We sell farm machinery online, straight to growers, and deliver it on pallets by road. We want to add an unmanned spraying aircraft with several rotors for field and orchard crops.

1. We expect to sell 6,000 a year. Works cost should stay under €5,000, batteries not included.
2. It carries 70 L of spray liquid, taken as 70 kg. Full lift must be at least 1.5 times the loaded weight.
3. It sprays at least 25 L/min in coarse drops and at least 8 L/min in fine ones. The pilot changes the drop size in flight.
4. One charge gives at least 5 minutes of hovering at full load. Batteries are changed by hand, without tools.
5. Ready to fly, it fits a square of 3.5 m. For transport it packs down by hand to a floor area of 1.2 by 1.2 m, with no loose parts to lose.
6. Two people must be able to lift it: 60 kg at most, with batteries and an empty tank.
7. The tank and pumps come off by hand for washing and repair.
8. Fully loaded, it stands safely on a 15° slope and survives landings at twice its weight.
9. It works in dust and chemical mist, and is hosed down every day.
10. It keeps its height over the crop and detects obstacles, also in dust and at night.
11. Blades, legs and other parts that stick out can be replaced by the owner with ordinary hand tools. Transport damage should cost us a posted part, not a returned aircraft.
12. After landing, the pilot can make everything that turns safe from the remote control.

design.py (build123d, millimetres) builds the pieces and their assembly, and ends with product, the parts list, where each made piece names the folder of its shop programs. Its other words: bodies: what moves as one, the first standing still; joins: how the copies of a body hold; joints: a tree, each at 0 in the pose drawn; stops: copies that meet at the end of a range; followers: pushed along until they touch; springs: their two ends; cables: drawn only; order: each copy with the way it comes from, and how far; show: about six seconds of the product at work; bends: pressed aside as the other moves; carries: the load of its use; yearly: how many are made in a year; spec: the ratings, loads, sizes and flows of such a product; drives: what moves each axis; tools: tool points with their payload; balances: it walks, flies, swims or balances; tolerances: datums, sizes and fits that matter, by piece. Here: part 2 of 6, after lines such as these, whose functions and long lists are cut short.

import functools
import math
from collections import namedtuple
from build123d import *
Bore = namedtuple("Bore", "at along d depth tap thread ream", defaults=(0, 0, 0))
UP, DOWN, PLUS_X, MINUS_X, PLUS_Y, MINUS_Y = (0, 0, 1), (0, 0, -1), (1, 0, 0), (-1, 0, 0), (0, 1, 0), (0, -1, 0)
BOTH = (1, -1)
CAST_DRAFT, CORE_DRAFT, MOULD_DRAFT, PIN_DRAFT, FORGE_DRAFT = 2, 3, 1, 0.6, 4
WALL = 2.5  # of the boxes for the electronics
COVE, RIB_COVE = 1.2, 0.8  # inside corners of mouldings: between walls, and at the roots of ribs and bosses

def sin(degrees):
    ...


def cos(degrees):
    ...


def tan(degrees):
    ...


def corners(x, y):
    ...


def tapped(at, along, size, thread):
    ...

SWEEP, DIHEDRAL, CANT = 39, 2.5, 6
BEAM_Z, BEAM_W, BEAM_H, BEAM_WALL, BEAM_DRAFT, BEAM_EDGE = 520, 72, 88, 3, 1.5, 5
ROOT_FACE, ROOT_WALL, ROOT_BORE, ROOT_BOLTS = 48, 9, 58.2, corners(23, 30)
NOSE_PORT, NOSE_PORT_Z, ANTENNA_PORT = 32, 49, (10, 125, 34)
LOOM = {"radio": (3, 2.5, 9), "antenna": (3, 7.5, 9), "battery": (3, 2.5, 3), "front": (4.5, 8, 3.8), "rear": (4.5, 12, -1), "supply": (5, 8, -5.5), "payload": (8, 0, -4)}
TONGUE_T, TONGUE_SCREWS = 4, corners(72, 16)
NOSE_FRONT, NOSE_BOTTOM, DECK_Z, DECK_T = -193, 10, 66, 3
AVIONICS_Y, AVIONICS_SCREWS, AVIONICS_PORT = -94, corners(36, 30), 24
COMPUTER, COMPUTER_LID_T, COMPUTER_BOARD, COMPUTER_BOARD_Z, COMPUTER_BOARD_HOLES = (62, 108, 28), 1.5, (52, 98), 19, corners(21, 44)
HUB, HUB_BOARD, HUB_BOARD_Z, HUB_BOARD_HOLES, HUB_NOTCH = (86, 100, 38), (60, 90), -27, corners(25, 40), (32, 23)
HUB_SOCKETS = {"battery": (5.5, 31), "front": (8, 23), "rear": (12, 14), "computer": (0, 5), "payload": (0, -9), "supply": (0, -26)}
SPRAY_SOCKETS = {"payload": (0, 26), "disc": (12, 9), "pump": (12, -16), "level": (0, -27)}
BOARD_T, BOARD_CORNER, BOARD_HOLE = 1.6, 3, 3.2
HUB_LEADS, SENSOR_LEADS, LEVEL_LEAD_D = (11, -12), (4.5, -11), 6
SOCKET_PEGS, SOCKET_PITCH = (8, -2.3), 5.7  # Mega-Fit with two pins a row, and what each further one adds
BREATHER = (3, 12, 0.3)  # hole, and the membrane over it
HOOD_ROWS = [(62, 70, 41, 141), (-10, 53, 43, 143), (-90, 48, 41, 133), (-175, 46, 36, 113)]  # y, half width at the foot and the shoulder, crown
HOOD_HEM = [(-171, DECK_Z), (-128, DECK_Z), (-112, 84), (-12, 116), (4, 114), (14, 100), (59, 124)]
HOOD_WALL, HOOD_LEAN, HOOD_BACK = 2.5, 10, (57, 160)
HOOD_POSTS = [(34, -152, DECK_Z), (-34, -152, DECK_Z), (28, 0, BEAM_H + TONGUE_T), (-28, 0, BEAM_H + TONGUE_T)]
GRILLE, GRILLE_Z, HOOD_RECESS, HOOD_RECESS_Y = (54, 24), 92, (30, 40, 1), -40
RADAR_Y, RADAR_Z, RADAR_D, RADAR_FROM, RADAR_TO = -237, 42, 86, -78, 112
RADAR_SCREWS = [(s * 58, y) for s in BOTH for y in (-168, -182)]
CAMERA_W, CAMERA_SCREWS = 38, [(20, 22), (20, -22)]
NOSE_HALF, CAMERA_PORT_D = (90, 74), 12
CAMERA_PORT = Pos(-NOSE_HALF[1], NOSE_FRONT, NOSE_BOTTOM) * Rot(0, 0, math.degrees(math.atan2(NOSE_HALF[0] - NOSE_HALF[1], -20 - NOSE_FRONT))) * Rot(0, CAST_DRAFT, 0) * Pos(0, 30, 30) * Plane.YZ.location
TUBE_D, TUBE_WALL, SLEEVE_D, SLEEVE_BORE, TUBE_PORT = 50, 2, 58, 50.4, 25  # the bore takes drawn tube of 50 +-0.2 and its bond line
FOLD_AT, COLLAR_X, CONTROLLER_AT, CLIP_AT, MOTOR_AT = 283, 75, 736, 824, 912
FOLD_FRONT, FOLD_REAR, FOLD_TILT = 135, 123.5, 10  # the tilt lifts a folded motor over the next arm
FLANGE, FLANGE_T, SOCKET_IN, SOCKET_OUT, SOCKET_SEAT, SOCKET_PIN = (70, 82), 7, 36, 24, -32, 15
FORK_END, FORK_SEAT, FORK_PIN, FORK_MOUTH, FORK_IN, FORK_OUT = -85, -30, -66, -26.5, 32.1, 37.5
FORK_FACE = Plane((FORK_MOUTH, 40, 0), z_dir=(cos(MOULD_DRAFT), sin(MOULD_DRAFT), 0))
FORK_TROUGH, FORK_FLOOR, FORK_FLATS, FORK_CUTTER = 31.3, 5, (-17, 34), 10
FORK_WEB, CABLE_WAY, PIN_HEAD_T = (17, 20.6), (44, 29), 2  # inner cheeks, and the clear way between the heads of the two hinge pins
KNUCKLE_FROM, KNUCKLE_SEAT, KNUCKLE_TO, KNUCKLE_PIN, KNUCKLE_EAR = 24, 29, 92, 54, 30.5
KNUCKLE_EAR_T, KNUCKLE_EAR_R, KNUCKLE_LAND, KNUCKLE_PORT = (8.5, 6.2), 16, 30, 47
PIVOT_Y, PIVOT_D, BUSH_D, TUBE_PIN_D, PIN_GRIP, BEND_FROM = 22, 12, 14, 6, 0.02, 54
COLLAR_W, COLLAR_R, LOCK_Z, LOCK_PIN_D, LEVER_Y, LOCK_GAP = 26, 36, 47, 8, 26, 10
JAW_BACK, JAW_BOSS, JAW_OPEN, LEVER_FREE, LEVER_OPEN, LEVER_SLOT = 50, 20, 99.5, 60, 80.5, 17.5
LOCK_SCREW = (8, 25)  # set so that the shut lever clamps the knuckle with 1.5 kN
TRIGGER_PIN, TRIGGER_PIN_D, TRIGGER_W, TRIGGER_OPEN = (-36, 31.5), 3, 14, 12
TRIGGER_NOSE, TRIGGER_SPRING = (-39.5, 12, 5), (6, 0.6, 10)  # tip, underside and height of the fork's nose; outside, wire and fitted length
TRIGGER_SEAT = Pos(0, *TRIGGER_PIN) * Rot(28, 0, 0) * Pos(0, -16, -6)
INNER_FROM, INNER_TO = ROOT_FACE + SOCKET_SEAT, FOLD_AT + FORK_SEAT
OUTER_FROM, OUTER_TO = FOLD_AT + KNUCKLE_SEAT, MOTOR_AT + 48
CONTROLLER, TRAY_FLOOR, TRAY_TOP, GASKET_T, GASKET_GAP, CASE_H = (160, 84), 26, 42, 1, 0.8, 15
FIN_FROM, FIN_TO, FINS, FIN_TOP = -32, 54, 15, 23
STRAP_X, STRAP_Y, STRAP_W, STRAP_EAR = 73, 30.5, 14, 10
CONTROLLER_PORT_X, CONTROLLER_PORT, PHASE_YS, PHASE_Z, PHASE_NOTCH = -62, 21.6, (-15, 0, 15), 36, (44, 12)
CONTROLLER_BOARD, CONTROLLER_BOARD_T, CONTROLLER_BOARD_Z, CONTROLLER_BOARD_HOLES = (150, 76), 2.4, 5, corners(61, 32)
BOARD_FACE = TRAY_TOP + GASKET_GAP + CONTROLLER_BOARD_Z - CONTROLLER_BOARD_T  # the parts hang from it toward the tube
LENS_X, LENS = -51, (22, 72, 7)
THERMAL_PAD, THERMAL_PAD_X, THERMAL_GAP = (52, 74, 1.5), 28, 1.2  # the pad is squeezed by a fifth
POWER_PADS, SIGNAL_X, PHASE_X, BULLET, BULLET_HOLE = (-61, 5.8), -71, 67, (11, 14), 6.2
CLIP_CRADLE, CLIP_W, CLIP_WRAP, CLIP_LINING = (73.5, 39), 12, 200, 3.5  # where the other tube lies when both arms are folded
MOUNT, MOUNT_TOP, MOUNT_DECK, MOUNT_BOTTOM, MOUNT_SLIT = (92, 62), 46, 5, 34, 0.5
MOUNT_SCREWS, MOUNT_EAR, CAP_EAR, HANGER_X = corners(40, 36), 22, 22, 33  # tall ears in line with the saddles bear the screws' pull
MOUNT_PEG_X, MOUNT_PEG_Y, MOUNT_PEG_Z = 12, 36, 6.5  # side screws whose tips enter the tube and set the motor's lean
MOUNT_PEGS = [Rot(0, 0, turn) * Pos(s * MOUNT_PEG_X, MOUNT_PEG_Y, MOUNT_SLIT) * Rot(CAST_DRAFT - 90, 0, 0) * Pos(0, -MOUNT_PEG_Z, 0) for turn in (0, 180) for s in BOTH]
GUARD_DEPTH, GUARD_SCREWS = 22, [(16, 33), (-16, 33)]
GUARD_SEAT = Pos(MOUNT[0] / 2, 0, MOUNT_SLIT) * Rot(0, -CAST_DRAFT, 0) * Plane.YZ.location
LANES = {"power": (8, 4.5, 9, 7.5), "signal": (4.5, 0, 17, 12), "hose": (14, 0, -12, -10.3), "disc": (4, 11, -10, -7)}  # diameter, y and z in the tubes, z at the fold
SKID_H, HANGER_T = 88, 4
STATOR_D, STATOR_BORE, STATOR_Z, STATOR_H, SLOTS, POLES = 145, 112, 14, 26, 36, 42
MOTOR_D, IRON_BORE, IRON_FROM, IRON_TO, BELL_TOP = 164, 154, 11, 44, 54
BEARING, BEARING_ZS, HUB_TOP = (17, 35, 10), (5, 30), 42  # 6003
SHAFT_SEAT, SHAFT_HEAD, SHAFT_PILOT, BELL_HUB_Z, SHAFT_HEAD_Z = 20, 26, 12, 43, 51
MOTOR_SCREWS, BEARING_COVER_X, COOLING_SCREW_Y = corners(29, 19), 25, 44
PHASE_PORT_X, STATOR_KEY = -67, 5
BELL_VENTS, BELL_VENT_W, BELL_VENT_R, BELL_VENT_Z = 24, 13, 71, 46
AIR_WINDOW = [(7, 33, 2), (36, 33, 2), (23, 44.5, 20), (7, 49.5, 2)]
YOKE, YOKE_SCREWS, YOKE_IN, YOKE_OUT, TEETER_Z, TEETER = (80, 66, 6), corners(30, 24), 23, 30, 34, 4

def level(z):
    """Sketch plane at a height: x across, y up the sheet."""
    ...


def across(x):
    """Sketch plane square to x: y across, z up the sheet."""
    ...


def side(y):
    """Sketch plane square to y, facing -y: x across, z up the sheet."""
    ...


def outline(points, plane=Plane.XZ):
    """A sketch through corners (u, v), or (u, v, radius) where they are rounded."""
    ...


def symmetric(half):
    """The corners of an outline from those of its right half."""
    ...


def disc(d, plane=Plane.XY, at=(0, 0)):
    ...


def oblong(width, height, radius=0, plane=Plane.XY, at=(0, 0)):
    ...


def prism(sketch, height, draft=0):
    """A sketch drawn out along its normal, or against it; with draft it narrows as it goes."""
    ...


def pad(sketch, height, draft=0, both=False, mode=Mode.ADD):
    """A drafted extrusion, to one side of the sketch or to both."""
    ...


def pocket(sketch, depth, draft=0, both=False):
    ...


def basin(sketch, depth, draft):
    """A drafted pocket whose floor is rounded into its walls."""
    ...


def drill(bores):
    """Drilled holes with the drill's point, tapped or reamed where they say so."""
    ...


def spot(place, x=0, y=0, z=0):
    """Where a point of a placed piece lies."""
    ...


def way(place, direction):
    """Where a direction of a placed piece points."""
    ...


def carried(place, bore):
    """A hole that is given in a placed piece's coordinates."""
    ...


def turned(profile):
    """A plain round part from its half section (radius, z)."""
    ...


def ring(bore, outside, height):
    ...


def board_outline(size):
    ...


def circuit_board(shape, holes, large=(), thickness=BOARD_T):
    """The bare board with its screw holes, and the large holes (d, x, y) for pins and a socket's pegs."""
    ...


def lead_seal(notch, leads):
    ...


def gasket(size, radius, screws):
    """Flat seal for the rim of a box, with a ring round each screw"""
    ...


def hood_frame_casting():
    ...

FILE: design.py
def hood_frame_holes():
    return [*(Bore((*at, BEAM_H + TONGUE_T), DOWN, 5.5, TONGUE_T + 1) for at in TONGUE_SCREWS),
            *(Bore(at, DOWN, 3.4, TONGUE_T + 1) for at in HOOD_POSTS),
            *(Bore((x, AVIONICS_Y + y, DECK_Z), DOWN, 4.5, DECK_T + 1) for x, y in AVIONICS_SCREWS),
            *(tapped((*at, DECK_Z), DOWN, 4, 12) for at in RADAR_SCREWS),
            Bore((0, NOSE_FRONT, RADAR_Z), PLUS_Y, 20, 6), Bore(spot(CAMERA_PORT), way(CAMERA_PORT, UP), CAMERA_PORT_D, DECK_T + 1)]


def make_hood_frame():
    with BuildPart() as frame:
        add(hood_frame_casting())
        drill(hood_frame_holes())
    return frame.part


def hood_front(inset=0):
    """The hood's leaning front face as a sketch plane, its origin at the grille's middle."""
    origin = (0, HOOD_HEM[0][0] + (GRILLE_Z - DECK_Z) * tan(HOOD_LEAN), GRILLE_Z)
    return Plane(origin, x_dir=PLUS_X, z_dir=(0, -cos(HOOD_LEAN), sin(HOOD_LEAN))).offset(-inset)


def hood_body(inset):
    sections = [outline(symmetric([(foot - inset, 60 - inset), (shoulder - inset, crown - 4 - inset, 13 - inset), (0, crown + 1 - inset, 150)]), side(y + (y > 0) * inset))
                for y, foot, shoulder, crown in HOOD_ROWS]
    with BuildPart() as body:
        loft(sections)
        split(bisect_by=hood_front(inset), keep=Keep.BOTTOM)
        fillet([e for e in body.faces().sort_by(Axis.Y)[0].edges() if e.center().Z > DECK_Z], 5 - inset)
    return body.part


def make_hood():
    with BuildPart() as posts:  # screw channels
        for x, y, z in HOOD_POSTS:
            pad(disc(6, level(z), (x, y)), 52, -PIN_DRAFT)
            pocket(disc(2.5, level(z), (x, y)), 52, PIN_DRAFT)
            pocket(oblong(1.9, 6, 0, level(z), (x, y + 2.6)), 52, PIN_DRAFT)
        add(hood_body(1), mode=Mode.INTERSECT)
    with BuildPart() as recess:
        pad(oblong(*HOOD_RECESS[:2], 5, level(HOOD_BACK[1]), (0, HOOD_RECESS_Y)), -30, CORE_DRAFT)
        add(hood_body(HOOD_RECESS[2]), mode=Mode.SUBTRACT)
    with BuildPart() as hood:
        add(hood_body(0))
        add(recess.part, mode=Mode.SUBTRACT)
        extrude(outline([(-180, DECK_Z), *HOOD_HEM[1:], HOOD_BACK, (-180, HOOD_BACK[1])], across(-80)), 160, mode=Mode.INTERSECT)
        add(hood_body(HOOD_WALL), mode=Mode.SUBTRACT)
        add(posts.part)
        pocket(oblong(GRILLE[0] + 0.4, GRILLE[1] + 0.4, 6, side(-175), (0, GRILLE_Z)), -16, MOULD_DRAFT)
    return hood.part


def make_grille():
    with BuildPart() as grille:
        pad(oblong(GRILLE[0] + 6, GRILLE[1] + 8, 7), -2, MOULD_DRAFT)
        with GridLocations(4.5, 5.5, 11, 4):
            pocket(oblong(3, 4, 1), -2, MOULD_DRAFT)
    return grille.part


def computer_case_casting():
    w, d, h = COMPUTER
    with BuildPart() as case:
        pad(oblong(w, d, 7), h, CAST_DRAFT)
        for y in {y for _, y in AVIONICS_SCREWS}:
            pad(oblong(w + 21, 12, 5, at=(0, y)), 4, CAST_DRAFT)
        pocket(oblong(w - 5, d - 5, 4.5), h - 2.5, CAST_DRAFT)
        with GridLocations(6, 0, 9, 1):
            pad(oblong(2.4, d - 16, 1, level(h)), 8, CORE_DRAFT)
        with Locations(*COMPUTER_BOARD_HOLES):
            pad(disc(7, level(h - 1)), COMPUTER_BOARD_Z + 1 - h, CORE_DRAFT)
    return case.part


def computer_case_holes():
    return [*(Bore((*at, 0), UP, 4.5, 5) for at in AVIONICS_SCREWS), *(tapped((*at, COMPUTER_BOARD_Z), UP, 3, 5.5) for at in COMPUTER_BOARD_HOLES)]


def make_computer_case():
    with BuildPart() as case:
        add(computer_case_casting())
        drill(computer_case_holes())
    return case.part


def computer_lid_outline():
    w, d = COMPUTER[0] / 2, COMPUTER[1] / 2
    return symmetric([(w, -d, 5), (w, -46, 4), (w + 11, -38, 4), (w + 11, 38, 4), (w, 46, 4), (w, d, 5)])


def make_computer_lid():
    with BuildPart() as lid:
        extrude(outline(computer_lid_outline(), Plane.XY), COMPUTER_LID_T)
        with Locations(*AVIONICS_SCREWS):
            Hole(2.25)
        Hole(AVIONICS_PORT / 2)
    return lid.part


def make_computer_gasket():
    """Lies under the case's rim and feet"""
    with BuildPart() as sheet:
        extrude(outline(computer_lid_outline(), Plane.XY), GASKET_T)
        pocket(oblong(COMPUTER[0] - 7, COMPUTER[1] - 7, 3.5), GASKET_T)
        with Locations(*AVIONICS_SCREWS):
            Hole(2.3)
    return sheet.part


def make_computer_board():
    return circuit_board(board_outline(COMPUTER_BOARD), COMPUTER_BOARD_HOLES)


@functools.cache
def make_hub_box():
    """Box that closes on a gasket against the plate it is screwed to; the cables leave through a seal at each end"""
    w, d, h = HUB
    with BuildPart() as box:
        pad(oblong(w, d, 7), -h, MOULD_DRAFT)
        fillet(box.edges().group_by(Axis.Z)[0], 3)
        basin(oblong(w - 5, d - 5, 4.5), 2.5 - h, MOULD_DRAFT)
        for at in AVIONICS_SCREWS:
            pad(disc(9.6, level(1 - h), at), h - 1, PIN_DRAFT)
            pad(oblong(4, 3, 0, level(2 - h), (math.copysign(w / 2 - 3, at[0]), at[1])), h - 2, PIN_DRAFT)
            pocket(disc(3.6, Plane.XY, at), -18, PIN_DRAFT)
            pocket(disc(5.5, level(-h), at), h - 20, PIN_DRAFT)
        with Locations(*HUB_BOARD_HOLES):
            pad(disc(6.5, level(1 - h)), HUB_BOARD_Z + h - 1, MOULD_DRAFT)
            fillet(box.edges(Select.LAST).group_by(Axis.Z)[0], RIB_COVE)
            pocket(disc(2.4, level(HUB_BOARD_Z)), -8.6, PIN_DRAFT)
        with GridLocations(0, d, 1, 2):
            pocket(oblong(HUB_NOTCH[0], 9), -HUB_NOTCH[1], CORE_DRAFT)
        pocket(disc(BREATHER[0], level(-h)), WALL, MOULD_DRAFT)
    return box.part


def make_hub_gasket():
    return gasket(HUB[:2], 7, AVIONICS_SCREWS)


def make_breather():
    """Lets the barometer in the sealed avionics feel the air outside"""
    with BuildPart() as patch:
        extrude(disc(BREATHER[1]), BREATHER[2])
    return patch.part


def spray_leads(middle):
    x, z = HUB_LEADS
    return [(4, -x, z), (middle, 0, z), (4, x, z)]


def loom_leads():
    return sorted({(d, s * x, z + NOSE_PORT_Z - DECK_Z + DECK_T + GASKET_GAP) for d, x, z in LOOM.values() for s in BOTH})


def sensor_leads():
    return [(5, s * SENSOR_LEADS[0], SENSOR_LEADS[1]) for s in BOTH]


def make_hub_seal():
    return lead_seal(HUB_NOTCH, spray_leads(LEVEL_LEAD_D))


def make_payload_seal():
    return lead_seal(HUB_NOTCH, spray_leads(LOOM["payload"][0]))


def make_loom_seal():
    return lead_seal(HUB_NOTCH, loom_leads())


def make_sensor_seal():
    return lead_seal(HUB_NOTCH, sensor_leads())


def socket_pegs(at, pins):
    """Holes for the two pegs of a socket with so many pins in a row."""
    return [(3, at[0] + s * (SOCKET_PEGS[0] + (pins - 2) * SOCKET_PITCH / 2), at[1] + SOCKET_PEGS[1]) for s in BOTH]


def make_hub_board():
    return circuit_board(board_outline(HUB_BOARD), HUB_BOARD_HOLES, [*socket_pegs(HUB_SOCKETS["payload"], 4), *socket_pegs(HUB_SOCKETS["supply"], 2)])


def make_spray_board():
    return circuit_board(board_outline(HUB_BOARD), HUB_BOARD_HOLES, socket_pegs(SPRAY_SOCKETS["payload"], 4))


def radar_threads():
    return [tapped((RADAR_FROM, *at), PLUS_X, 4, 8) for at in CAMERA_SCREWS]


def make_radar():
    """Sealed drum about x, with two lugs that lie on the deck."""
    deck, r = DECK_Z - RADAR_Z, RADAR_D / 2
    with BuildPart() as radar:
        revolve(outline([(RADAR_FROM, 0), (RADAR_FROM, r), (RADAR_TO, r, 9), (RADAR_TO, 9), (RADAR_TO - 1, 8), (RADAR_TO - 1, 0)]), Axis.X)
        for x in {x for x, _ in RADAR_SCREWS}:
            extrude(outline([(10, deck), (76, deck), (76, deck + 5), (48, deck + 5), (10, r - 2)], across(x)), 8, both=True)
        revolve(outline([(RADAR_FROM + 14, 0), (RADAR_FROM + 14, 4.05), (RADAR_FROM + 36, 4.05), (RADAR_FROM + 36, r - 3), (RADAR_TO - 8, r - 3), (RADAR_TO - 8, 0)]), Axis.X, mode=Mode.SUBTRACT)
        revolve(oblong(1, 1.6, 0, Plane.XZ, (RADAR_FROM + 8, r)), Axis.X, mode=Mode.SUBTRACT)  # seam of the radome
        pocket(disc(5, side(r)), 6)  # gland for the lead
        drill([*radar_threads(), *(Bore((x, y - RADAR_Y, deck + 5), DOWN, 4.5, 5) for x, y in RADAR_SCREWS)])
    return radar.part


def make_radar_scanner():
    """Antenna panel on its spindle"""
    with BuildPart() as scanner:
        extrude(disc(8, across(RADAR_FROM + 14.5)), 30)
        extrude(oblong(12, 68, 3, across(RADAR_FROM + 40)), 136)
    return scanner.part


def make_camera_unit():
    """End of the drum with the lamp and the forward camera in front and the second camera underneath."""
    r, middle = RADAR_D / 2, -CAMERA_W / 2
    with BuildPart() as unit:
        extrude(outline([(r, r, 40), (-r, r, 14), (-r, -r, 14), (r, -r, 40)], Plane.YZ), -CAMERA_W)
        chamfer(unit.edges().group_by(Axis.X)[0], 4)
        for z in (-16, 16):
            pocket(oblong(26, 22, 4, side(-r), (middle, z)), -2)
            pad(disc(16, side(2 - r), (middle, z)), 5, 25)
        pad(disc(16, level(-r), (middle, -14)), -4, 25)
        for z in range(-24, 25, 8):  # cooling ribs
            pocket(oblong(40, 4, 0, across(-CAMERA_W), (-12, z)), 4)
        for x, z in corners(11, 30.5):  # screws of the front plate
            pocket(disc(4.6, side(-r), (middle + 1.5 + x, z)), -2)
            pad(disc(3.6, side(2 - r), (middle + 1.5 + x, z)), 1.4, 10)
        with BuildSketch(side(14 - r)):  # its seam
            with Locations((middle, 0)):
                Rectangle(CAMERA_W, RADAR_D + 2)
                Rectangle(CAMERA_W - 1.6, RADAR_D - 1.6, mode=Mode.SUBTRACT)
        extrude(amount=-0.8, mode=Mode.SUBTRACT)
        for at in CAMERA_SCREWS:
            pocket(disc(8, across(-CAMERA_W), at), CAMERA_W - 7)
            pocket(disc(4.5, across(-CAMERA_W), at), CAMERA_W)
    return unit.part


# ---------------------------------------------------------------- arms


def tube_seat(mouth, seat, bore=SLEEVE_BORE):
    """Half section (along, radius) of a bored seat, with its lead-in."""
    lead = math.copysign(0.8, seat - mouth)
    return [(mouth, 0), (mouth, bore / 2 + 0.8), (mouth + lead, bore / 2), (seat, bore / 2), (seat, 0)]


def tube_pin_hole(x):
    return Bore((x, -SLEEVE_D / 2 - 1, 0), PLUS_Y, TUBE_PIN_D - 0.2, SLEEVE_D + 3, ream=TUBE_PIN_D - PIN_GRIP)


def tube_pin_way(x):
    """The pin is tight in the sleeve only; in the tube the adhesive fills its play."""
    return tube_pin_hole(x)._replace(d=TUBE_PIN_D + 0.2, ream=0)


def arm_socket_casting():
    with BuildPart() as ribs:
        with GridLocations(20, 0, 2, 1):
            pad(oblong(4, FLANGE[1]), SOCKET_OUT, BEAM_DRAFT)
        extrude(outline(symmetric([(FLANGE[1] / 2 - 1, FLANGE_T - 1), (SLEEVE_D / 2 - 3, SOCKET_OUT - 1)]), Plane.YZ), FLANGE[0], both=True, mode=Mode.INTERSECT)
    with BuildPart() as socket:
        pad(oblong(*FLANGE, 11), FLANGE_T, CAST_DRAFT)
        pad(disc(SLEEVE_D + 1), SOCKET_OUT, BEAM_DRAFT)
        pad(disc(SLEEVE_D), -SOCKET_IN, MOULD_DRAFT)
        add(ribs.part)
        pocket(disc(SLEEVE_BORE - 0.7, level(SOCKET_OUT)), SOCKET_SEAT + 0.5 - SOCKET_OUT, 1.3)
        pocket(disc(44.4, level(SOCKET_SEAT + 1)), -6, CORE_DRAFT)
    return socket.part


def arm_socket_holes():
    return [*(Bore((*at, FLANGE_T), DOWN, 6.6, FLANGE_T + 1) for at in ROOT_BOLTS),
            Bore((-SLEEVE_D / 2 - 1, 0, SOCKET_PIN), PLUS_X, TUBE_PIN_D - 0.2, SLEEVE_D + 3, ream=TUBE_PIN_D - PIN_GRIP)]


def make_arm_socket():
    with BuildPart() as socket:
        add(arm_socket_casting())
        revolve(outline([p[::-1] for p in tube_seat(SOCKET_OUT, SOCKET_SEAT)]), Axis.Z, mode=Mode.SUBTRACT)
        drill(arm_socket_holes())
    return socket.part


def tube(d, wall, length, holes):
    with BuildPart() as part:
        with BuildSketch(Plane.YZ):
            Circle(d / 2)
            Circle(d / 2 - wall, mode=Mode.SUBTRACT)
        extrude(amount=length)
        drill(holes)
    return part.part


def inner_tube_holes(hand):
    """The pin holes stand at an angle to each other, which gives the fold its tilt."""
    return [carried(Rot(-hand * FOLD_TILT, 0, 0), tube_pin_way(SOCKET_PIN - SOCKET_SEAT)), tube_pin_way(FOLD_AT + FORK_PIN - INNER_FROM)]


def make_inner_tube_ccw():
    return tube(TUBE_D, TUBE_WALL, INNER_TO - INNER_FROM, inner_tube_holes(1))


def make_inner_tube_cw():
    return tube(TUBE_D, TUBE_WALL, INNER_TO - INNER_FROM, inner_tube_holes(-1))


def outer_tube_holes(hand):
    """The holes for controller and mount stand at an angle to the pin's, which gives the motor its lean."""
    mount = Pos(MOTOR_AT - OUTER_FROM, 0, 0) * Rot(hand * (CANT - FOLD_TILT), 0, 0)
    holes = [Bore((CONTROLLER_AT + CONTROLLER_PORT_X - MOTOR_AT, 0, TUBE_D / 2), DOWN, TUBE_PORT, 8), Bore((0, 0, -TUBE_D / 2), UP, TUBE_PORT, 8),
             *(carried(peg, Bore((0, 0, TUBE_D / 2 - MOUNT_PEG_Y), DOWN, 5.2, 6)) for peg in MOUNT_PEGS)]
    return [tube_pin_way(KNUCKLE_PIN - KNUCKLE_SEAT), *(carried(mount, hole) for hole in holes)]


def make_outer_tube():
    return tube(TUBE_D, TUBE_WALL, OUTER_TO - OUTER_FROM, outer_tube_holes(1))


def make_outer_tube_mirrored():
    return tube(TUBE_D, TUBE_WALL, OUTER_TO - OUTER_FROM, outer_tube_holes(-1))


def make_arm_grommet():
    """Rubber plug in the outer tube that grips leads and hose; each hole is slit to the rim, so that they go in with their plugs on"""
    r = TUBE_D / 2 - TUBE_WALL
    with BuildPart() as grommet:
        revolve(outline([(0, 0), (r - 1, 0), (r + 0.3, 2), (r + 0.4, 8), (r - 2.5, 8), (r - 3, 4), (0, 4)]), Axis.Z)
        for d, y, z, _ in LANES.values():
            for at in {(y, z), (-y, z)}:
                pocket(disc(d, level(4), at), -4, CAST_DRAFT)
                outward = math.degrees(math.atan2(0 if y else z, at[0]))
                pocket(oblong(r, 1.2, 0, level(8), (r / 2, 0)).moved(Pos(*at) * Rot(0, 0, outward)), -8, MOULD_DRAFT)
    return grommet.part


def hinge_fork_casting():
    """Sleeve, a trough that opens to +y with two cheeks for each ear of the knuckle, and half a collar. The same way up on both hands."""
    r, end = SLEEVE_D / 2, COLLAR_X + COLLAR_W / 2
    start = end - COLLAR_W
    wall = [(FORK_MOUTH, FORK_TROUGH), (20, FORK_TROUGH), (30, 32), (start - 4, 32), (start, r), (end, r), (end - 0.2, COLLAR_R), (start, COLLAR_R), (42, 36.5), (20, 38.5), (FORK_MOUTH, 38.5)]
    cheek = [(FORK_MOUTH - 3, FORK_TROUGH), *wall[1:3], (start - 4, 32), (start - 4, COLLAR_R + 0.1), *wall[8:10], (FORK_MOUTH - 3, 38.5)]
    with BuildPart() as cheeks:
        pad(outline(cheek), -40, MOULD_DRAFT)
        extrude(outline([(FORK_MOUTH - 2, 0), (start - 6, 0), (12, PIVOT_Y + 15, 14), (-14, PIVOT_Y + 15, 14), (FORK_MOUTH - 1, 18)], Plane.XY), 50, mode=Mode.INTERSECT)
    with BuildPart() as web:
        pad(outline([(FORK_MOUTH - 2, FORK_WEB[0]), (13, FORK_WEB[0]), (13, FORK_WEB[1]), (FORK_MOUTH - 2, FORK_WEB[1])], side(40)), 68, -PIN_DRAFT)
        extrude(outline([(FORK_MOUTH - 2, -28), (13, -28), (12, PIVOT_Y + 12.5, 12), (-8, PIVOT_Y + 12.5, 12), (FORK_MOUTH - 2, 30)], Plane.XY), 50, mode=Mode.INTERSECT)
    with BuildPart() as nose:
        tip, under, high = TRIGGER_NOSE
        pad(oblong(TRIGGER_W, high, 1, side(tip), (COLLAR_X, under + high / 2)), -9.5, -BEAM_DRAFT)
    with BuildPart() as ears:
        for s in BOTH:
            pad(oblong(7, 50, 0, Plane.XZ, (COLLAR_X + s * (LOCK_GAP / 2 + 3.5), 40)), 30, MOULD_DRAFT, both=True)
        with BuildSketch(across(start)):
            with Locations((0, LOCK_Z)):
                Circle(9)
            Polygon((0, 32), (0, LOCK_Z), (-7.2, LOCK_Z + 5.2), (-26, 23), align=None)
        extrude(amount=COLLAR_W, mode=Mode.INTERSECT)
    with BuildPart() as fork:
        revolve(outline([(FORK_END, 0), (FORK_END, r - 1), (FORK_END + 1, r), (FORK_MOUTH - 5, r), (FORK_MOUTH - 3.5, 38.5), (0, 38.5), (0, 0)]), Axis.X)
        split(bisect_by=FORK_FACE, keep=Keep.BOTTOM)
        revolve(outline([(FORK_MOUTH - 1, FORK_TROUGH), *wall[1:-1], (FORK_MOUTH - 1, 38.5)]), Axis.X, 180)
        for half in (cheeks.part, web.part, nose.part, ears.part):
            add([half, half.mirror(Plane.XY)])
        pad(oblong(22, 5, 2, side(TRIGGER_NOSE[0])), -2, -10)  # land where the gate is trimmed
        pocket(disc(SLEEVE_BORE - 0.7, across(FORK_END)), FORK_SEAT - 0.5 - FORK_END, MOULD_DRAFT)
        pocket(oblong(CABLE_WAY[0], CABLE_WAY[1] + 3, 14, across(FORK_SEAT - 1)), 6, CORE_DRAFT)
    return fork.part


def hinge_fork_holes():
    return [tube_pin_hole(FORK_PIN), Bore((0, PIVOT_Y, FORK_OUT), DOWN, PIVOT_D - 0.3, 2 * FORK_OUT + 2, ream=PIVOT_D - PIN_GRIP),
            *(Bore((COLLAR_X + COLLAR_W / 2, 0, s * LOCK_Z), MINUS_X, LOCK_PIN_D - 0.2, COLLAR_W + 1, ream=LOCK_PIN_D - PIN_GRIP) for s in BOTH)]


def make_hinge_fork():
    with BuildPart() as fork:
        add(hinge_fork_casting())
        revolve(outline(tube_seat(FORK_END, FORK_SEAT)), Axis.X, mode=Mode.SUBTRACT)
        (start, end), r = FORK_FLATS, FORK_CUTTER / 2
        for z in (s * height for s in BOTH for height in (FORK_IN - r, FORK_OUT + r)):  # both faces of each outer cheek are milled flat
            pocket(oblong(end - start + 2 * r, 2 * r, r, side(FORK_FLOOR), ((start + end) / 2, z)), -40)
        drill(hinge_fork_holes())
    return fork.part


def knuckle_casting():
    """Sleeve for the outer tube with two ears that reach back to the pivot, and a land for the lock's screw."""
    r, eye = SLEEVE_D / 2, KNUCKLE_EAR_R
    (at_eye, at_root), cast = KNUCKLE_EAR_T, KNUCKLE_EAR + 0.6
    section = [(-30, cast), (-30, KNUCKLE_EAR - at_eye), (12, KNUCKLE_EAR - at_eye), (21, r + 0.3 - at_root), (70, r + 0.3 - at_root), (70, r + 0.3), (KNUCKLE_FROM, r + 0.3), (14, cast)]
    with BuildPart() as ear:
        pad(outline(section), 40, PIN_DRAFT, both=True)
        plan = [(56, 0), (50, 15), (9, PIVOT_Y + eye, eye), (-eye, PIVOT_Y + eye, eye), (-eye - 0.4, 0), (-9, -3), (52, -3)]
        extrude(outline(plan, Plane.XY), 50, mode=Mode.INTERSECT)
    with BuildPart() as knuckle:
        revolve(outline([(KNUCKLE_FROM - 1, 0), (KNUCKLE_FROM, r), (KNUCKLE_TO - 1, r), (KNUCKLE_TO, r - 1), (KNUCKLE_TO, 0)]), Axis.X)
        add([ear.part, ear.part.mirror(Plane.XY)])
        pad(disc(11, side(KNUCKLE_LAND), (COLLAR_X, 0)), 2, -10)
        pocket(disc(SLEEVE_BORE - 0.7, across(KNUCKLE_TO)), KNUCKLE_SEAT + 0.5 - KNUCKLE_TO, 0.8)
        pocket(disc(KNUCKLE_PORT, across(KNUCKLE_SEAT + 1)), -8, CAST_DRAFT)
    return knuckle.part


def knuckle_holes():
    return [tube_pin_hole(KNUCKLE_PIN), Bore((0, PIVOT_Y, KNUCKLE_EAR), DOWN, BUSH_D - 0.3, 2 * KNUCKLE_EAR + 2, ream=BUSH_D)]


def make_knuckle():
    with BuildPart() as knuckle:
        add(knuckle_casting())
        revolve(outline(tube_seat(KNUCKLE_TO, KNUCKLE_SEAT)), Axis.X, mode=Mode.SUBTRACT)
        split(bisect_by=level(KNUCKLE_EAR), keep=Keep.BOTTOM)
        split(bisect_by=level(-KNUCKLE_EAR))
        drill(knuckle_holes())
    return knuckle.part


def hinge_pin_profile():
    """One short pin for each ear, in double shear; its smooth head, on z = 0, faces the cables, and the screw draws it home."""
    r, end = PIVOT_D / 2, CABLE_WAY[1] / 2 + PIN_HEAD_T - FORK_OUT
    return [(0, end), (r - 0.6, end), (r, end + 0.6), (r, 0), (8, 0), (8, PIN_HEAD_T - 1), (6.5, PIN_HEAD_T), (0, PIN_HEAD_T)]


def hinge_pin_hole():
    return tapped((0, 0, hinge_pin_profile()[0][1]), UP, 6, 12)


def make_hinge_pin():
    with BuildPart() as pin:
        revolve(outline(hinge_pin_profile()), Axis.Z)
        drill([hinge_pin_hole()])
    return pin.part


def make_flanged_bush():
    """ISO 3547 wrapped bush 12 x 14 x 9, its flange above z = 0."""
    r = PIVOT_D / 2 + 0.02
    return turned([(r, -8), (BUSH_D / 2, -8), (BUSH_D / 2, 0), (10, 0), (10, 1), (r, 1)])


def jaw_core():
    return prism(disc(6.4, side(JAW_BACK)), 17, CAST_DRAFT)


def jaw_casting():
    """Half ring with a rib that ends in an eye below, and carries the lock's screw in its middle and the lever's eye above."""
    r = SLEEVE_D / 2 + 2
    with BuildPart() as jaw:
        revolve(outline(symmetric([(0, r), (12, r + 0.3), (12, COLLAR_R - 1.3), (0, COLLAR_R - 1)])).rotate(Axis.X, -6), Axis.X, -168)
        pocket(outline(symmetric([(13, 0), (13, 4.3), (0, 3.8)]), Plane.XY), COLLAR_R, both=True)
        rib = [(-6, -LOCK_Z + 5), (8, -36), (18, -28), (31, -13), (31, 13), (18, 28), (LEVER_Y - 7, LOCK_Z), (LEVER_Y + 7, LOCK_Z), (JAW_BACK - 0.5, 3.5, 30), (JAW_BACK - 0.5, -24, 28), (5, -LOCK_Z - 6), (0, -LOCK_Z - 7)]
        pad(outline(rib, Plane.YZ), 4, CORE_DRAFT, both=True)
        pad(disc(JAW_BOSS, side(JAW_BACK)), JAW_BACK - r - 1)
        add(jaw_core(), mode=Mode.SUBTRACT)
        pad(outline([(-3, -LOCK_Z + 2), (-11.5, -LOCK_Z - 14.5, 2), (-5.5, -LOCK_Z - 17, 2), (4, -LOCK_Z - 2)], Plane.YZ), 4.4, CORE_DRAFT, both=True)  # heel that stops it open
        pad(disc(16, Plane.YZ, (0, -LOCK_Z)), LOCK_GAP / 2 - 0.3, CORE_DRAFT, both=True)
        pad(disc(16, Plane.YZ, (LEVER_Y, LOCK_Z)), LOCK_GAP / 2 - 0.3, CORE_DRAFT, both=True)
        pad(oblong(5, 2.8, 0, level(LOCK_Z + 8.05), (0, LEVER_Y)), -1, -10)  # land where the gate is trimmed
    return jaw.part


def jaw_holes():
    return [*(Bore((LOCK_GAP / 2, *at), MINUS_X, LOCK_PIN_D - 0.2, LOCK_GAP + 1, ream=LOCK_PIN_D + 0.05) for at in ((0, -LOCK_Z), (LEVER_Y, LOCK_Z))),
            tapped((0, JAW_BACK, 0), MINUS_Y, LOCK_SCREW[0], 22)]


def make_jaw():
    with BuildPart() as jaw:
        add(jaw_casting())
        drill(jaw_holes())
    return jaw.part


def lever_slot():
    """Mouth of the slot for the jaw's eye."""
    return oblong(LOCK_GAP + 1, 34, 1, level(LOCK_Z - 9), (0, LEVER_Y + 2))


def spring_seat(depth):
    """Boss under z = 0 with a pip that centres the safety catch's spring"""
    return turned([(0, -depth), (3.6, -depth), (3.6, 0), (2.2, 0), (1.8, 2), (0, 2.2)])


def lever_casting():
    """Grip that lies over the collar; the web under it hooks 3 degrees past centre behind the collar's pin, and carries the safety catch."""
    z = LOCK_Z
    back = [(LEVER_Y + 12, z + 3), (LEVER_Y + 6, z + 16, 10), (-12, z + 16, 30), (-46, z - 12, 20), (-68, z - 15, 1.5)]
    belly = [(-68, z - 19, 1.5), (-44, z - 16, 24), (-13, z + 10, 26), (LEVER_Y - 8, z + 10, 2), (LEVER_Y - 7, z), (LEVER_Y + 9, z)]
    hook = [(4, z + 12), (4, z + 4), (-4, z + 4, 4), (-4, z), (-3.85, z - 3), (-6, z - 7, 1), (-18, z - 7, 6), (-33.5, z - 19), (-39.5, z - 13.5), (-38, z - 8), (-13, z + 12, 28)]
    with BuildPart() as lever:
        pad(outline([*back, *belly], Plane.YZ), COLLAR_W / 2, CAST_DRAFT, both=True)
        pad(disc(17, Plane.YZ, (LEVER_Y, z)), COLLAR_W / 2, CAST_DRAFT, both=True)
        pad(outline(hook, Plane.YZ), 3.5, CAST_DRAFT, both=True)
        pad(disc(9.4, Plane.YZ, TRIGGER_PIN), 3.5, CAST_DRAFT, both=True)
        add(spring_seat(5).moved(TRIGGER_SEAT * Pos(0, 0, TRIGGER_SPRING[2]) * Rot(180, 0, 0)))
        for s in BOTH:
            pocket(disc(7.4, across(s * COLLAR_W / 2), (LEVER_Y, z)), -s * 6, CORE_DRAFT)
        pocket(lever_slot(), LEVER_SLOT, CAST_DRAFT)
    return lever.part


def lever_holes():
    return [Bore((COLLAR_W / 2, LEVER_Y, LOCK_Z), MINUS_X, LOCK_PIN_D - 0.2, COLLAR_W + 1, ream=LOCK_PIN_D - PIN_GRIP),
            Bore((3.5, *TRIGGER_PIN), MINUS_X, TRIGGER_PIN_D - 0.2, 9, ream=TRIGGER_PIN_D - PIN_GRIP)]


def make_lock_lever():
    with BuildPart() as lever:
        add(lever_casting())
        drill(lever_holes())
    return lever.part


def safety_catch_slot():
    """Room for the lever's web between the two ears."""
    return prism(oblong(8, 34, 0, level(TRIGGER_PIN[1] + 12), (0, TRIGGER_PIN[0])), -18.5, PIN_DRAFT)


def make_safety_catch():
    """Sprung trigger under the lever's tail. Its hook snaps under the fork's nose; heel and toe meet the lever at both ends of its travel."""
    (y, z), (tip, under, high) = TRIGGER_PIN, TRIGGER_NOSE
    hook = [(tip - 0.3, under + high + 1, 3), (tip - 0.3, under - 0.6, 0.4), (y, under - 0.6, 0.4), (y, under - 2, 0.6), (tip - 1.5, under - 6.5, 1), (tip - 4.5, under - 5, 1.5)]
    finger = [(tip - 4.5, 16.5, 1.5), (*spot(TRIGGER_SEAT, 0, -13, -3.4)[1:], 1.5), (*spot(TRIGGER_SEAT, 0, -13, -0.4)[1:], 1.4), (*spot(TRIGGER_SEAT, 0, 6, -0.4)[1:], 1.5)]
    head = [(y - 5, z - 4, 1.5), (y - 8.6, z - 3.2, 0.8), (y - 8.6, z - 1.1, 0.8), (y - 3, z + 2), (y + 3.7, z + 9.8, 0.8), (y + 5.8, z + 7.6, 1), (y + 3.6, z - 2)]
    with BuildPart() as catch:
        pad(outline([*hook, *finger, *head], Plane.YZ), TRIGGER_W / 2, MOULD_DRAFT, both=True)
        pad(disc(8, Plane.YZ, TRIGGER_PIN), TRIGGER_W / 2, MOULD_DRAFT, both=True)
        add(spring_seat(2).moved(TRIGGER_SEAT))
        add(safety_catch_slot(), mode=Mode.SUBTRACT)
        pocket(disc(TRIGGER_PIN_D + 0.2, Plane.YZ, TRIGGER_PIN), TRIGGER_W, both=True)
    return catch.part


def make_catch_spring():
    outside, wire, fitted = TRIGGER_SPRING
    return ring(outside - 2 * wire, outside, fitted)


@functools.cache
def make_controller_tray():
    """Sits on the tube on two saddles; the collar that lines the tube's port also clocks it."""
    w, d = CONTROLLER
    with BuildPart() as tray:
        pad(oblong(w - 1, 2 * STRAP_Y + 3, 5, level(TRAY_FLOOR)), 1 - TRAY_FLOOR, MOULD_DRAFT)
        pad(oblong(w, d, 8, level(TRAY_TOP)), TRAY_FLOOR - TRAY_TOP, MOULD_DRAFT)
        basin(oblong(w - 7, 2 * STRAP_Y - 2, 3, level(1)), TRAY_FLOOR - 1, MOULD_DRAFT)
        basin(oblong(w - 5, d - 5, 5.5, level(TRAY_TOP)), TRAY_FLOOR + 2 - TRAY_TOP, MOULD_DRAFT)
        with Locations(*corners(STRAP_X, STRAP_Y)):
            pad(disc(9.6, level(TRAY_FLOOR + 1)), TRAY_TOP - TRAY_FLOOR - 1, PIN_DRAFT)
            pad(disc(9.6, level(TRAY_FLOOR + 1)), -TRAY_FLOOR, MOULD_DRAFT)
            pocket(disc(5.2, level(1)), TRAY_TOP, PIN_DRAFT)
        under_floor = tray.edges().filter_by(Axis.X).filter_by_position(Axis.Z, TRAY_FLOOR - 0.1, TRAY_FLOOR + 0.1)
        fillet(under_floor.group_by(lambda e: round(abs(e.center().Y)))[1], COVE)
        pocket(disc(TUBE_D, Plane.YZ), w, both=True)
        pad(disc(TUBE_PORT - 0.3, level(TRAY_FLOOR), (CONTROLLER_PORT_X, 0)), -5, MOULD_DRAFT)
        pocket(disc(CONTROLLER_PORT, level(TRAY_FLOOR + 2), (CONTROLLER_PORT_X, 0)), -7, MOULD_DRAFT)
        add(phase_notch(), mode=Mode.SUBTRACT)
    return tray.part


def phase_notch():
    return prism(oblong(9, PHASE_NOTCH[0], 0, level(TRAY_TOP), (CONTROLLER[0] / 2, 0)), -PHASE_NOTCH[1], CORE_DRAFT)


def phase_leads():
    return [(LANES["power"][0], y, PHASE_Z - TRAY_TOP) for y in PHASE_YS]


def make_phase_seal():
    return lead_seal(PHASE_NOTCH, phase_leads())


def make_strap():
    """Lower half of a tube clamp, under the controller and behind the arm clip."""
    r = TUBE_D / 2
    with BuildPart() as strap:
        extrude(disc(TUBE_D + 6, Plane.YZ), STRAP_W, both=True)
        pad(oblong(STRAP_W, 80, 0, level(-1)), -r - 5, MOULD_DRAFT, mode=Mode.INTERSECT)
        pad(oblong(11, 2 * STRAP_Y + 11, 5, level(-1)), 1 - STRAP_EAR, MOULD_DRAFT)
        pocket(disc(TUBE_D, Plane.YZ), STRAP_W, both=True)
        for s in BOTH:
            pocket(disc(4.7, level(-STRAP_EAR), (0, s * STRAP_Y)), STRAP_EAR, PIN_DRAFT)
    return strap.part


def make_controller_gasket():
    return gasket(CONTROLLER, 8, corners(STRAP_X, STRAP_Y))

def controller_case_casting():
    """Lid whose middle is sunk onto the back of the power stage; its fins stand in the downwash and are open at both sides."""
    w, d = CONTROLLER
    floor, middle, span = CONTROLLER_BOARD_Z + THERMAL_GAP, (FIN_FROM + FIN_TO) / 2, FIN_TO - FIN_FROM
    with BuildPart() as room:
        pad(oblong(w - 2 * WALL, d - 2 * WALL, 5.5), CASE_H - WALL, CORE_DRAFT)
        pocket(oblong(span + 2 * WALL, 2 * d, 0, level(CASE_H), (middle, 0)), floor - CASE_H, CORE_DRAFT)
    with BuildPart() as case:
        pad(oblong(w, d, 8), CASE_H, CAST_DRAFT)
        fillet(case.edges().group_by(Axis.Z)[-1], 1.5)
        pocket(oblong(span, 2 * d, 0, level(CASE_H), (middle, 0)), floor + WALL - CASE_H, CORE_DRAFT)
        add(room.part, mode=Mode.SUBTRACT)
        pad(oblong(THERMAL_PAD[0] + 3, d - 4, 0, level(floor + 0.4), (THERMAL_PAD_X, 0)), -0.4 - THERMAL_GAP / 2, CORE_DRAFT)  # low rim round the thermal pad
        pocket(oblong(THERMAL_PAD[0] + 0.4, THERMAL_PAD[1] + 0.4, 4, level(floor - THERMAL_GAP / 2), (THERMAL_PAD_X, 0)), THERMAL_GAP / 2, CORE_DRAFT)
        with GridLocations(span / (FINS + 0.7), 0, FINS, 1):
            pad(oblong(2.2, d - 3, 1, level(floor + WALL), (middle, 0)), FIN_TOP - floor - WALL, CAST_DRAFT)
        for x, y in corners(STRAP_X, STRAP_Y):
            wall, tip = x + math.copysign(5.5, x), x - math.copysign(5.2, x)
            pad(outline([(wall, y - 5.2), (wall, y + 5.2), (tip, y + 5.2, 5), (tip, y - 5.2, 5)], level(CASE_H - 2)), 2 - CASE_H, CAST_DRAFT)
            pocket(disc(3, Plane.XY, (x, y)), 9, CORE_DRAFT)
        with Locations(*CONTROLLER_BOARD_HOLES):
            pad(disc(7, level(CASE_H - 1)), CONTROLLER_BOARD_Z + 1 - CASE_H, CORE_DRAFT)
    return case.part


def controller_case_holes():
    return [*(tapped((*at, 0), UP, 4, 10) for at in corners(STRAP_X, STRAP_Y)),
            *(tapped((*at, CONTROLLER_BOARD_Z), UP, 3, 6.5) for at in CONTROLLER_BOARD_HOLES), Bore((LENS_X, 0, CASE_H), DOWN, 10, 3)]


def make_controller_case():
    with BuildPart() as case:
        add(controller_case_casting())
        drill(controller_case_holes())
    return case.part


def controller_board_outline():
    """Its corners are notched for the case's bosses."""
    x, y, notch_x, notch_y = CONTROLLER_BOARD[0] / 2, CONTROLLER_BOARD[1] / 2, STRAP_X - 6, STRAP_Y - 6
    corner = [(notch_x, y), (notch_x, notch_y), (x, notch_y)]
    return outline(symmetric([(u, s * v, BOARD_CORNER) for s in BOTH for u, v in corner[::s]]), Plane.XY)


def make_controller_board():
    pins = [*((POWER_PADS[0], s * POWER_PADS[1]) for s in BOTH), *((PHASE_X, y) for y in PHASE_YS)]
    return circuit_board(controller_board_outline(), CONTROLLER_BOARD_HOLES, [(BULLET_HOLE, *at) for at in pins], CONTROLLER_BOARD_T)


def make_bullet_plug(angled):
    """Mated pair: the pin is soldered into the board under z = 0, the shrouded socket is crimped to the lead"""
    d, h = BULLET
    with BuildPart() as plug:
        revolve(outline([(0, -3), (BULLET_HOLE / 2 - 0.05, -3), (BULLET_HOLE / 2 - 0.05, 0), (d / 2, 0), (d / 2, h, 1), (0, h)]), Axis.Z)
        if angled:
            extrude(disc(d - 1, Plane.YZ, (0, BOARD_FACE - PHASE_Z)), d / 2 + 2)
    return plug.part


def make_thermal_pad():
    with BuildPart() as sheet:
        extrude(oblong(*THERMAL_PAD[:2], 4), THERMAL_PAD[2])
    return sheet.part


def make_lamp_lens():
    w, d, h = LENS
    with BuildPart() as lens:
        pad(oblong(w, d, 5), h, 10)
        fillet(lens.edges().group_by(Axis.Z)[-1], 2.5)
        basin(oblong(w - 4.5, d - 4.5, 3), h - 2, 10)
    return lens.part


def cradled(section):
    """A section (x, radius) swept round the back of the clip's cradle."""
    return Solid.revolve(outline(symmetric(section)).rotate(Axis.X, 90 - CLIP_WRAP / 2), CLIP_WRAP, Axis.X)


def make_arm_clip():
    """Half clamp with a cradle that takes the neighbouring arm's tube when both are folded."""
    r, w, seat = TUBE_D / 2, CLIP_W / 2, TUBE_D / 2 + CLIP_LINING
    span, lean = math.hypot(*CLIP_CRADLE), Rot(-math.degrees(math.atan2(*CLIP_CRADLE)), 0, 0)
    waist = [(10, r - 0.5), (8, span / 2, 30), (11, span - seat)]
    with BuildPart() as clip:
        revolve(outline(symmetric([(0, r), (w, r + 0.1), (w, r + 3.9), (0, r + 4)])).rotate(Axis.X, -87), Axis.X, 174)
        add(cradled([(0, seat), (w, seat + 0.1), (w, seat + 3.9), (0, seat + 4)]).moved(Pos(0, *CLIP_CRADLE)))
        pad(outline(symmetric([(0, r + 3), *waist, (0, span - seat - 3)]), Plane.YZ).moved(lean), 1.5, both=True)
        for s in BOTH:
            flange = [*((s * (p[0] + 2), *p[1:]) for p in waist), *((s * (p[0] - 1.5), *p[1:]) for p in waist[::-1])]
            pad(outline(flange, Plane.YZ).moved(lean), w - 0.5, MOULD_DRAFT, both=True)
            lead_in = [(4.4, s * (seat - 0.2)), (16, s * (seat + 3), 1.5), (15, s * (seat + 6.6), 1.5), (3.6, s * (seat + 3.4))]
            pad(outline(lead_in, Plane.YZ).moved(Pos(0, *CLIP_CRADLE)), w - 0.5, MOULD_DRAFT, both=True)
            revolve(outline([(0, 1), (4.4, 1.1), (4.4, 16), (0, 16.1)]).moved(Pos(0, s * STRAP_Y, 0)), Axis((0, s * STRAP_Y, 0), UP))
            pocket(disc(3.6, level(1), (0, s * STRAP_Y)), 13, PIN_DRAFT)
    return clip.part


def make_clip_lining():
    """Crowned rubber whose lips close behind the tube"""
    r, w = TUBE_D / 2, CLIP_W / 2
    with BuildPart() as lining:
        add(cradled([(0, r), (w, r + 1.3), (w, r + CLIP_LINING + 0.1), (0, r + CLIP_LINING)]))
    return lining.part


def mount_half(height, ear):
    """Half of the box that clamps the tube's end: end walls as saddles, four ears across the slit."""
    w, d = MOUNT
    with BuildPart() as half:
        pad(oblong(w, d, 5, level(MOUNT_SLIT)), height - MOUNT_SLIT, CAST_DRAFT)
        for x, y in MOUNT_SCREWS[:2]:
            pad(oblong(12, 2 * y + 12, 5.5, level(MOUNT_SLIT), (x, 0)), ear - MOUNT_SLIT, CAST_DRAFT)
        pocket(oblong(w - 13, d - 6, 3, level(MOUNT_SLIT)), height - MOUNT_DECK - MOUNT_SLIT, CAST_DRAFT)
        pocket(disc(TUBE_D, Plane.YZ), w, both=True)
    return half.part


def motor_mount_casting():
    with BuildPart() as mount:
        add(mount_half(MOUNT_TOP, MOUNT_EAR))
        with Locations(*corners(MOUNT_PEG_X, MOUNT_PEG_Y - 3.5)):
            pad(oblong(11, 7, 1, level(MOUNT_SLIT)), 2 * MOUNT_PEG_Z - 1, CAST_DRAFT)
        pocket(bearing_cover_outline(1.5, MOUNT_TOP), -MOUNT_DECK, CORE_DRAFT)
        with Locations(*MOUNT_SCREWS):
            pocket(disc(3.8, level(MOUNT_SLIT)), 11, CORE_DRAFT)
            pocket(disc(6.4, level(MOUNT_EAR)), -8, CORE_DRAFT)  # cored above the thread
    return mount.part


def motor_mount_holes():
    return [*(tapped((*at, MOUNT_SLIT), UP, 5, MOUNT_EAR + 2) for at in MOUNT_SCREWS), *(Bore((*at, MOUNT_TOP), DOWN, 6.6, MOUNT_DECK + 1) for at in MOTOR_SCREWS),
            *(tapped(spot(GUARD_SEAT, *at), way(GUARD_SEAT, DOWN), 3, 8) for at in GUARD_SCREWS), *(tapped(spot(peg), way(peg, DOWN), 5, 10) for peg in MOUNT_PEGS)]


def make_motor_mount():
    with BuildPart() as mount:
        add(motor_mount_casting())
        drill(motor_mount_holes())
    return mount.part


def mount_cap_casting():
    """Drawn the way it is cast; it goes on upside down."""
    with BuildPart() as cap:
        add(mount_half(MOUNT_BOTTOM, CAP_EAR))
        pocket(disc(30, level(MOUNT_BOTTOM)), -MOUNT_DECK, CORE_DRAFT)
        for s in BOTH:
            pad(disc(11, level(MOUNT_BOTTOM - 1), (s * HANGER_X, 0)), -7, CORE_DRAFT)
            pocket(disc(3.8, level(MOUNT_BOTTOM), (s * HANGER_X, 0)), -6, CORE_DRAFT)
        with Locations(*MOUNT_SCREWS):
            pocket(disc(7.8, level(MOUNT_SLIT)), CAP_EAR, CORE_DRAFT)
    return cap.part


def mount_cap_holes():
    return [tapped((s * HANGER_X, 0, MOUNT_BOTTOM), DOWN, 5, 10) for s in BOTH]


def make_mount_cap():
    with BuildPart() as cap:
        add(mount_cap_casting())
        drill(mount_cap_holes())
    return cap.part


def make_end_guard():
    shield = outline(symmetric([(16, -38, 6), (30, -22, 8), (30, 32, 8), (22, 43, 6)]), Plane.XY)
    with BuildPart() as guard:
        pad(shield, GUARD_DEPTH, 4)
        chamfer(guard.edges().group_by(Axis.Z)[-1], 2)
        basin(Face(shield.outer_wire().offset_2d(-2.5)), GUARD_DEPTH - 2.5, 4)
        with Locations(*GUARD_SCREWS):
            pad(disc(11.5, level(GUARD_DEPTH - 2)), 2 - GUARD_DEPTH, MOULD_DRAFT)
            pocket(disc(7.2, level(GUARD_DEPTH)), 3 - GUARD_DEPTH, MOULD_DRAFT)
            pocket(disc(3.5, level(3)), -3, MOULD_DRAFT)
    return guard.part


def skid_moulding():
    """Open frame that keeps a front motor off the ground when the platform is set down alone."""
    with BuildPart() as skid:
        pad(outline(symmetric([(26, -2), (10, -SKID_H, 8)])), 6, MOULD_DRAFT, both=True)
        for s in BOTH:
            pocket(outline(symmetric([(22.5, 0), (6.7, 4 - SKID_H, 4)]), side(s * 6)), s * 6, MOULD_DRAFT)
        pad(oblong(2 * HANGER_X + 16, HANGER_T, 1, Plane.XZ, (0, -HANGER_T / 2)), 9, PIN_DRAFT, both=True)
        for z, width in ((-34, 36), (-60, 26)):
            pad(oblong(width, 3.5, 0, Plane.XZ, (0, z)), 5, MOULD_DRAFT, both=True)
    return skid.part


def skid_holes():
    return [Bore((s * HANGER_X, 0, 0), DOWN, 5.5, HANGER_T + 1) for s in BOTH]


def make_skid():
    with BuildPart() as skid:
        add(skid_moulding())
        drill(skid_holes())
    return skid.part


# ---------------------------------------------------------------- motors and propellers


def air_windows(z):
    """Inlets beside the mount, through the cooling cover and the motor's base."""
    return [outline([(sx * x, sy * y, r) for x, y, r in AIR_WINDOW], level(z)) for sx, sy in corners(1, 1)]


def motor_base_casting():
    """Spoked wheel: bearing tube in the middle, stator seat outside, and windows for the air between the spokes"""
    r, bore = STATOR_BORE / 2, BEARING[1] / 2
    top = STATOR_Z + STATOR_H
    section = [(bore - 0.3, 0), (r + 3, 0), (r + 2.5, STATOR_Z + 0.5), (r + 1.2, STATOR_Z + 0.5), (r + 0.5, top), (r - 2.4, top), (r - 3.6, 3, 1.5),
               (23, 3, 1.5), (21.7, HUB_TOP), (15, HUB_TOP), (15.2, top - 0.5), (bore - 1.4, top - 0.5)]
    with BuildPart() as base:
        revolve(outline(section), Axis.Z)
        for x, y in (*MOTOR_SCREWS, (0, 1), (0, -1)):
            pad(oblong(34, 4, 0, level(2), (37.5, 0)).rotate(Axis.Z, math.degrees(math.atan2(y, x))), 30, BEAM_DRAFT)
        with Locations(*MOTOR_SCREWS):
            pad(disc(13, level(2)), 17, CAST_DRAFT)
            pocket(disc(4.6), 13, CAST_DRAFT)
        with Locations(*motor_base_small_holes()):
            pad(disc(8, level(2)), 10, CORE_DRAFT)
        pocket(oblong(10, STATOR_KEY + 0.6, 0, level(top), (-r, 0)), -STATOR_KEY - 1, CAST_DRAFT)  # for the stator's key
        for window in air_windows(3):
            pocket(window, -3, 5)
    return base.part


def motor_base_small_holes():
    return [(BEARING_COVER_X, 0), (-BEARING_COVER_X, 0), (0, COOLING_SCREW_Y), (0, -COOLING_SCREW_Y)]


def motor_base_holes():
    return [*(tapped((*at, 0), UP, 6, 12.5) for at in MOTOR_SCREWS), *(tapped((*at, 0), UP, 3, 7.5) for at in motor_base_small_holes())]


def make_motor_base():
    r, bore, top = STATOR_BORE / 2, BEARING[1] / 2, STATOR_Z + STATOR_H
    with BuildPart() as base:
        add(motor_base_casting())
        revolve(outline([(0, 0), (bore + 0.5, 0), (bore, 0.5), (bore, top), (0, top)]), Axis.Z, mode=Mode.SUBTRACT)
        revolve(outline([(r, STATOR_Z), (r + 5, STATOR_Z), (r + 5, top), (r - 0.5, top), (r, top - 1)]), Axis.Z, mode=Mode.SUBTRACT)
        drill(motor_base_holes())
    return base.part


def make_stator():
    """Wound and resin-sealed lamination stack"""
    with BuildPart() as stator:
        with BuildSketch():
            Circle(STATOR_D / 2)
            Circle(STATOR_BORE / 2 - 0.04, mode=Mode.SUBTRACT)
            with PolarLocations(STATOR_D / 2, SLOTS, 180 / SLOTS):
                Rectangle(4, 2, mode=Mode.SUBTRACT)
        extrude(amount=STATOR_H)
        extrude(oblong(5, STATOR_KEY, 0, level(STATOR_H), (-STATOR_BORE / 2, 0)), -STATOR_KEY)
        with Locations((0, 0, STATOR_H / 2)), PolarLocations(65.5, SLOTS):
            Box(9, 9.5, STATOR_H + 9)
    return stator.part


def make_magnet_ring():
    with BuildPart() as rotor:
        add(ring(IRON_BORE, MOTOR_D - 2, IRON_TO - IRON_FROM))
        with Locations((0, 0, STATOR_Z + STATOR_H / 2 - IRON_FROM)), PolarLocations(STATOR_D / 2 + 2.8, POLES):
            Box(4.4, 9, STATOR_H)
    return rotor.part


def bell_vents():
    """Outlets round the rim, through which the fan throws the air that has risen through stator and spokes."""
    notch = prism(oblong(16, BELL_VENT_W, 2, level(BELL_TOP), (BELL_VENT_R + 7.5, 0)), BELL_VENT_Z - BELL_TOP, CORE_DRAFT)
    return [notch.rotate(Axis.Z, (n + 0.5) * 360 / BELL_VENTS) for n in range(BELL_VENTS)]


def bell_casting():
    r, spigot, top = MOTOR_D / 2, IRON_BORE / 2, BELL_TOP
    section = [(9.6, top + 0.5), (53, top + 0.5), (55, top - 1), (r - 0.3, top - 3, 3), (r, IRON_TO - 0.5), (spigot + 0.6, IRON_TO - 0.5), (spigot + 0.4, IRON_TO - 3),
               (spigot - 2.6, IRON_TO - 3), (spigot - 3, top - 5.5, 1), (54, top - 3.5), (17, top - 3.5, 1.5), (16.5, BELL_HUB_Z), (9, BELL_HUB_Z)]
    with BuildPart() as bell:
        revolve(outline(section), Axis.Z)
        with PolarLocations(0, 6):  # fan ribs
            pad(oblong(42, 3, 1, level(top - 3), (36.5, 0)), -7, CORE_DRAFT)
        with PolarLocations(0, BELL_VENTS):  # fan blades over the windings
            pad(oblong(20, 2.2, 0.8, level(top - 3), (65.5, 0)), BELL_VENT_Z - 0.4 - top + 3, CORE_DRAFT)
        add(bell_vents(), mode=Mode.SUBTRACT)
        with Locations(*YOKE_SCREWS):
            pad(disc(13, level(top - 3)), -9, CORE_DRAFT)
            pocket(disc(4.6, level(top + 0.5)), -10, CORE_DRAFT)
    return bell.part


def bell_holes():
    return [tapped((*at, BELL_TOP), DOWN, 6, 14) for at in YOKE_SCREWS]
